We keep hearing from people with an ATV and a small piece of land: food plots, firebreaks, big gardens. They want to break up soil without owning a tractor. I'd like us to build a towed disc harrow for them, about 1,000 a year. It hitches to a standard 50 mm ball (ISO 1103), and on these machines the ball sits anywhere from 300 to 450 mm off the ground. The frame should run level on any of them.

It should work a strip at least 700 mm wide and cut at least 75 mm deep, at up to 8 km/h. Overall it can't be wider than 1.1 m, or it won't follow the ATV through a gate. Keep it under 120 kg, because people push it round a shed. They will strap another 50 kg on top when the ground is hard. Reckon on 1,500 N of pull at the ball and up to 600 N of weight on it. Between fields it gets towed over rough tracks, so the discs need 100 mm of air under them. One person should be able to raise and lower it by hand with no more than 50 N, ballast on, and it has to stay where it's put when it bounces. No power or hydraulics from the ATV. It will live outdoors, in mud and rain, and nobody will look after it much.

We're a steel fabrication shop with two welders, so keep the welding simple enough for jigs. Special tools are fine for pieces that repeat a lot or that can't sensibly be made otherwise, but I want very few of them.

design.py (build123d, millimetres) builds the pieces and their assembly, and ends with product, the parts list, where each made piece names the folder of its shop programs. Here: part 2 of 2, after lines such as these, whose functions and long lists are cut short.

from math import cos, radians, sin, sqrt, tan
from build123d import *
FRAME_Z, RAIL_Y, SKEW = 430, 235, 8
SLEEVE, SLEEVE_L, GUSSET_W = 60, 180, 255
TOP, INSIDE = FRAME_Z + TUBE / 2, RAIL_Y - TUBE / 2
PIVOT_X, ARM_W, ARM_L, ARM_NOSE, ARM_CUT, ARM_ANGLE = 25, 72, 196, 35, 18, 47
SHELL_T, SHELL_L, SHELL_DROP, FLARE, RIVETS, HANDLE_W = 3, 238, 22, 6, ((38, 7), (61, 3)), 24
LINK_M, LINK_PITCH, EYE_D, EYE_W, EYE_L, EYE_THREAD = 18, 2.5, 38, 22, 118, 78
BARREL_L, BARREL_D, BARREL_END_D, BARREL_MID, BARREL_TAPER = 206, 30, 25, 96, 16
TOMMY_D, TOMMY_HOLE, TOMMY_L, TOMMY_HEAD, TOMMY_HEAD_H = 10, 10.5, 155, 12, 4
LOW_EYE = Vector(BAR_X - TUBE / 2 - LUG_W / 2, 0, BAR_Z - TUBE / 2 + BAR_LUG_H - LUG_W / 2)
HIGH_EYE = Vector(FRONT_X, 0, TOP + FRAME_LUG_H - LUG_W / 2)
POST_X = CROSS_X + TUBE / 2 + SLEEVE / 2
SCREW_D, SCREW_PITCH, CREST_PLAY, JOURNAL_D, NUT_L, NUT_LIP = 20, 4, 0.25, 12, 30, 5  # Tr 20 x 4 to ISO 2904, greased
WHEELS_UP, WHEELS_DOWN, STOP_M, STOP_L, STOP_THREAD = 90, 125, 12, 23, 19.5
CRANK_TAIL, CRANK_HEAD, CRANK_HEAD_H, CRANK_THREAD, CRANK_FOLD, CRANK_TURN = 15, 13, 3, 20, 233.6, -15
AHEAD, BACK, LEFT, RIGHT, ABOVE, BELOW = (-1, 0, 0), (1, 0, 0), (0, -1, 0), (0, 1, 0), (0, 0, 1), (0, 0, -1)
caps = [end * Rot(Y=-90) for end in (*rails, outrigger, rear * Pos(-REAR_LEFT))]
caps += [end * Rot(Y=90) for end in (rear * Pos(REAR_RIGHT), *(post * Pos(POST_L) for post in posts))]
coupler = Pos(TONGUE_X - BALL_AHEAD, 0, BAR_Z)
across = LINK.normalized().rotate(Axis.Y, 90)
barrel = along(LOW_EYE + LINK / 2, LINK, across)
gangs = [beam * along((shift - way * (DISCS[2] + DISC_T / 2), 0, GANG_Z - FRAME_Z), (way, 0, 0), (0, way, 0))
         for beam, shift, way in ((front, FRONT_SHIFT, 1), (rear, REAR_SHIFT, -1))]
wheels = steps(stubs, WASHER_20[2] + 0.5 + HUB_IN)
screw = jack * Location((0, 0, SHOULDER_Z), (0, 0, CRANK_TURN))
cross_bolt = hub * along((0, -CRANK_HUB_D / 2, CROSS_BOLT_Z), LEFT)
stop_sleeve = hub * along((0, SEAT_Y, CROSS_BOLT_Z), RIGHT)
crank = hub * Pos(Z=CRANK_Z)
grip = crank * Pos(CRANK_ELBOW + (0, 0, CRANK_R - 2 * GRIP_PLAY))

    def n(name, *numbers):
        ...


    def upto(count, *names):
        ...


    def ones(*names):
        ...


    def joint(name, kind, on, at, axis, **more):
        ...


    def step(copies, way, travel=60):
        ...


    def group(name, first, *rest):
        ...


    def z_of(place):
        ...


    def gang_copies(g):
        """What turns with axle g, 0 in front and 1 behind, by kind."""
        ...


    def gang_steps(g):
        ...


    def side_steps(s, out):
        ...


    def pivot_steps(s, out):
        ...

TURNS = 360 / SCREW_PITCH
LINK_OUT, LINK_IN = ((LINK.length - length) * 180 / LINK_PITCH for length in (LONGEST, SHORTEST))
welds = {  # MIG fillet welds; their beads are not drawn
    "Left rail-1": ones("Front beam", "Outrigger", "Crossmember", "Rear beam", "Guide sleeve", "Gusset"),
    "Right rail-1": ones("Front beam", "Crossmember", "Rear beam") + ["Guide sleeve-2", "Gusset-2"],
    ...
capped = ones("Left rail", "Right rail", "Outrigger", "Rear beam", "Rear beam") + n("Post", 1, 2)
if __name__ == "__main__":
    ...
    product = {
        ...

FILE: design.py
        "bodies": {
            "carrier": n("Carrier angle"),
            "frame": ones("Left rail", "Right rail", "Front beam", "Outrigger", "Rear beam", "Crossmember", "Spine", "Jack bracket", "Jack stub",
                          "Outer tube", "Jack cap", "Saddle", "Mount sleeve", "Hub washer", "Thrust bearing housing ring", "Bolt M16x80", "Right hand ball")
            + upto(2, "Frame lug", "Guide sleeve", "Gusset", "Bolt M16x90") + upto(4, "Hanger", "Bearing housing", "U bolt") + upto(5, "Tube cap")
            + upto(6, "Pivot washer") + upto(16, "Carriage bolt") + upto(24, "Lock nut M12") + n("Lock nut M16", 1, 2, 4)
            + ["Thrust washer-2", "Bolt M12x75-3", "Lock nut M12-27", "Washer M16-2"],
            "drawbar": ones("Tongue", "Crossbar", "Coupler shell", "Left hand ball", "Washer M16") + ["Bolt M16x90-3", "Lock nut M16-3"]
            + upto(2, "Drawbar arm", "Drawbar lug", "Eye spacer", "Bolt M12x75", "Washer M12") + n("Lock nut M12", 25, 26),
            "latch": n("Coupler handle"), "upper eye": ["Right hand eye-1", "Stop pin-1"], "lower eye": ["Left hand eye-1", "Stop pin-2"],
            "turnbuckle": n("Barrel"), "jam nut": n("Jam nut"), "cross handle": n("Cross handle"),
            "front gang": sum(gang_copies(0), []), "rear gang": sum(gang_copies(1), []),
            "left wheel": ones("Tyre", "Rim", "Valve"), "right wheel": ["Tyre-2", "Rim-2", "Valve-2"],
            "jack screw": ones("Lead screw", "Thrust bearing shaft ring", "Crank hub", "Bolt M6x45", "Stop sleeve", "Lock nut M6") + n("Thrust washer", 1, 3) + ["Lock nut M12-30"],
            "crank": ["Crank-1", "Grip washer-1", "Grip washer-2", "Lock nut M12-29"], "grip": n("Grip"),
        },
        "joins": [[a, b, "weld"] for a, others in welds.items() for b in others]
        + [[f"Tube cap-{i}", tube, "press"] for i, tube in enumerate(capped, 1)]
        + [["Stop pin-1", "Right hand eye-1", "press"], ["Stop pin-2", "Left hand eye-1", "press"]],
        "joints": [
            joint("frame", "slide", "carrier", (POST_X, 0, TOP - SLEEVE_L / 2), ABOVE, range=[-WHEELS_UP, WHEELS_DOWN]),
            joint("drawbar", "hinge", "frame", (PIVOT_X, 0, FRAME_Z), RIGHT),
            joint("latch", "hinge", "drawbar", coupler.position + (RIVETS[0][0], 0, RIVETS[0][1]), LEFT, range=[0, 40],
                  holds_by=["Coupler handle-1", "Coupler shell-1"]),  # by the coupler's own sprung catch
            joint("upper eye", "hinge", "frame", HIGH_EYE, RIGHT),
            joint("jam nut", "screw", "upper eye", barrel.position, z_of(barrel), pitch=LINK_PITCH, range=[0, 3400]),  # to the end of the eye's thread
            joint("turnbuckle", "screw", "upper eye", barrel.position, z_of(barrel), pitch=LINK_PITCH, range=[LINK_OUT, LINK_IN],
                  after={"jam nut": 2520}, holds_by=["Jam nut-1", "Barrel-1"]),
            joint("lower eye", "screw", "turnbuckle", barrel.position, z_of(barrel), pitch=-LINK_PITCH),
            joint("cross handle", "slide", "turnbuckle", barrel.position, -across, range=[0, TOMMY_L - 2 * TOMMY_HEAD_H - BARREL_D], holds_by="hand"),
            *(joint(name, "hinge", "frame", gang.position, z_of(gang)) for name, gang in zip(("front gang", "rear gang"), gangs)),
            joint("jack screw", "hinge", "frame", screw.position, ABOVE, range=[-WHEELS_UP * TURNS, WHEELS_DOWN * TURNS],
                  holds_by=["Jack nut-1", "Lead screw-1"]),  # the thread locks itself, and the folded crank meets the saddle
            *(joint(name, "hinge", "carrier", wheel.position, RIGHT) for name, wheel in zip(("left wheel", "right wheel"), wheels)),
            joint("crank", "hinge", "jack screw", crank.position, crank.y_axis.direction, range=[0, CRANK_FOLD], holds_by="hand"),
            joint("grip", "hinge", "crank", grip.position, z_of(grip)),
        ],
        "loops": [{"between": ["lower eye", "drawbar"], "at": LOW_EYE, "axis": RIGHT}],
        "couples": [{"follows": "frame", "drive": "jack screw", "ratio": 1 / TURNS, "between": ["Jack nut-1", "Lead screw-1"]}],
        "stops": [{"joint": "frame", "at": -WHEELS_UP, "between": ["Jack nut-1", "Thrust washer-1"]},
                  {"joint": "frame", "at": WHEELS_DOWN, "between": ["Jack nut-1", "Thrust washer-3"]},  # on the screw's tail
                  {"joint": "turnbuckle", "at": LINK_OUT, "between": ["Stop pin-1", "Barrel-1"]},
                  {"joint": "turnbuckle", "at": LINK_IN, "between": ["Right hand eye-1", "Barrel-1"]},
                  {"joint": "latch", "at": 0, "between": ["Coupler handle-1", "Coupler shell-1"]},
                  {"joint": "crank", "at": 0, "between": ["Crank-1", "Stop sleeve-1"]},
                  {"joint": "crank", "at": CRANK_FOLD, "between": ["Grip-1", "Outer tube-1"]}],
        "rolls": {"along": AHEAD, "wheels": [["left wheel", "Tyre-1"], ["right wheel", "Tyre-2"], ["front gang", "Disc-1"], ["rear gang", "Disc-6"]]},
        "carries": [{"on": ones("Left rail", "Right rail"), "newtons": 500}],  # ballast
        "spec": {"grams": 104000, "work": [{"drive": "jack screw", "by": "hand", "out": "frame", "travel": WHEELS_UP + WHEELS_DOWN, "newtons": 1500}],
                 "loads": [{"on": "Coupler shell-1", "newtons": newtons, "way": way, "at": coupler.position}
                           for newtons, way in ((1500, AHEAD), (600, ABOVE))]},  # draught; nose load with the front gang off the ground
        "digs": upto(10, "Disc"),

        "order": [
            {"put": ["Left rail-1"]}, step(ones("Front beam", "Crossmember"), RIGHT), step("Right rail-1", RIGHT), step("Outrigger-1", LEFT),
            step("Rear beam-1", BACK), step(n("Guide sleeve", 1, 2), BELOW, 200), step(n("Gusset", 1, 2), BELOW, 150),
            step("Jack bracket-1", ABOVE), step("Jack stub-1", BACK), step("Spine-1", ABOVE, 200), step(n("Frame lug", 1, 2), ABOVE, 100),
            group("drawbar", "Crossbar-1", step("Tongue-1", AHEAD), step(n("Drawbar lug", 1, 2), ABOVE), step("Drawbar arm-1", LEFT), step("Drawbar arm-2", RIGHT)),
            step("@drawbar", BELOW, 200), *pivot_steps(1, LEFT), *pivot_steps(2, RIGHT),
            step(ones("Coupler shell", "Coupler handle"), AHEAD, 150), {**step(n("Bolt M12x75", 1, 2), ABOVE, 80), "aside": {"Coupler handle-1": (0, 0, 55)}},  # the handle swings open on its rivet, clear of the bolts
            step(n("Washer M12", 1, 2), BELOW), step(n("Lock nut M12", 25, 26), BELOW),
            group("outer tube", "Outer tube-1", step("Jack cap-1", ABOVE), step("Saddle-1", AHEAD), step("Mount sleeve-1", AHEAD)),
            group("jack", "Inner tube-1", step("Jack nut-1", ABOVE), step("Lead screw-1", ABOVE, 220), step("Thrust washer-3", BELOW, 300),
                  step("Lock nut M12-30", BELOW, 300), step("Thrust washer-1", ABOVE), step(ones("Thrust bearing shaft ring", "Thrust bearing housing ring"), ABOVE),
                  step("Thrust washer-2", ABOVE), step("@outer tube", ABOVE, 400), step("Hub washer-1", ABOVE), step("Crank hub-1", ABOVE),
                  step("Bolt M6x45-1", z_of(cross_bolt)), *(step(c, z_of(stop_sleeve)) for c in ones("Stop sleeve", "Lock nut M6", "Crank")),
                  *(step(c, z_of(grip), 100) for c in ("Grip washer-1", "Grip-1", "Grip washer-2", "Lock nut M12-29"))),
            step("@jack", BACK, 100), step("Bolt M12x75-3", LEFT, 80), step("Lock nut M12-27", RIGHT, 25),
            group("carrier", "Carrier angle-1", step(n("Stub axle", 1, 2), BELOW), step(n("Post", 1, 2) + n("Jack socket"), ABOVE)),
            step("@carrier", BELOW, 500), step("Bolt M12x60-1", LEFT, 80), step("Lock nut M12-28", RIGHT, 25),
            *gang_steps(0), *gang_steps(1),
            group("turnbuckle", "Barrel-1", step("Cross handle-1", -across, 170), step(ones("Left hand eye", "Left hand ball"), -z_of(barrel)),
                  step("Jam nut-1", z_of(barrel)), step(ones("Right hand eye", "Right hand ball"), z_of(barrel)), step(n("Stop pin", 1, 2), across, 30)),
            step("@turnbuckle", ABOVE, 300), step(n("Eye spacer", 1, 2), ABOVE), step(["Bolt M16x90-3", "Bolt M16x80-1"], LEFT, 100),
            step(n("Washer M16", 1, 2), RIGHT), step(n("Lock nut M16", 3, 4), RIGHT),
            *side_steps(1, LEFT), *side_steps(2, RIGHT),
            *(step(f"Tube cap-{i}", z_of(cap), 30) for i, cap in enumerate(caps, 1)),
        ],
        "show": [{"move": {"jack screw": 360 * (WHEELS_DOWN // SCREW_PITCH // 2)}, "seconds": 1.2},
                 {"move": {"jack screw": -360 * (WHEELS_UP // SCREW_PITCH)}, "seconds": 2.2},
                 {"move": {"crank": CRANK_FOLD}, "seconds": 0.6}, {"move": {"roll": 800}, "seconds": 2.2}],
    }
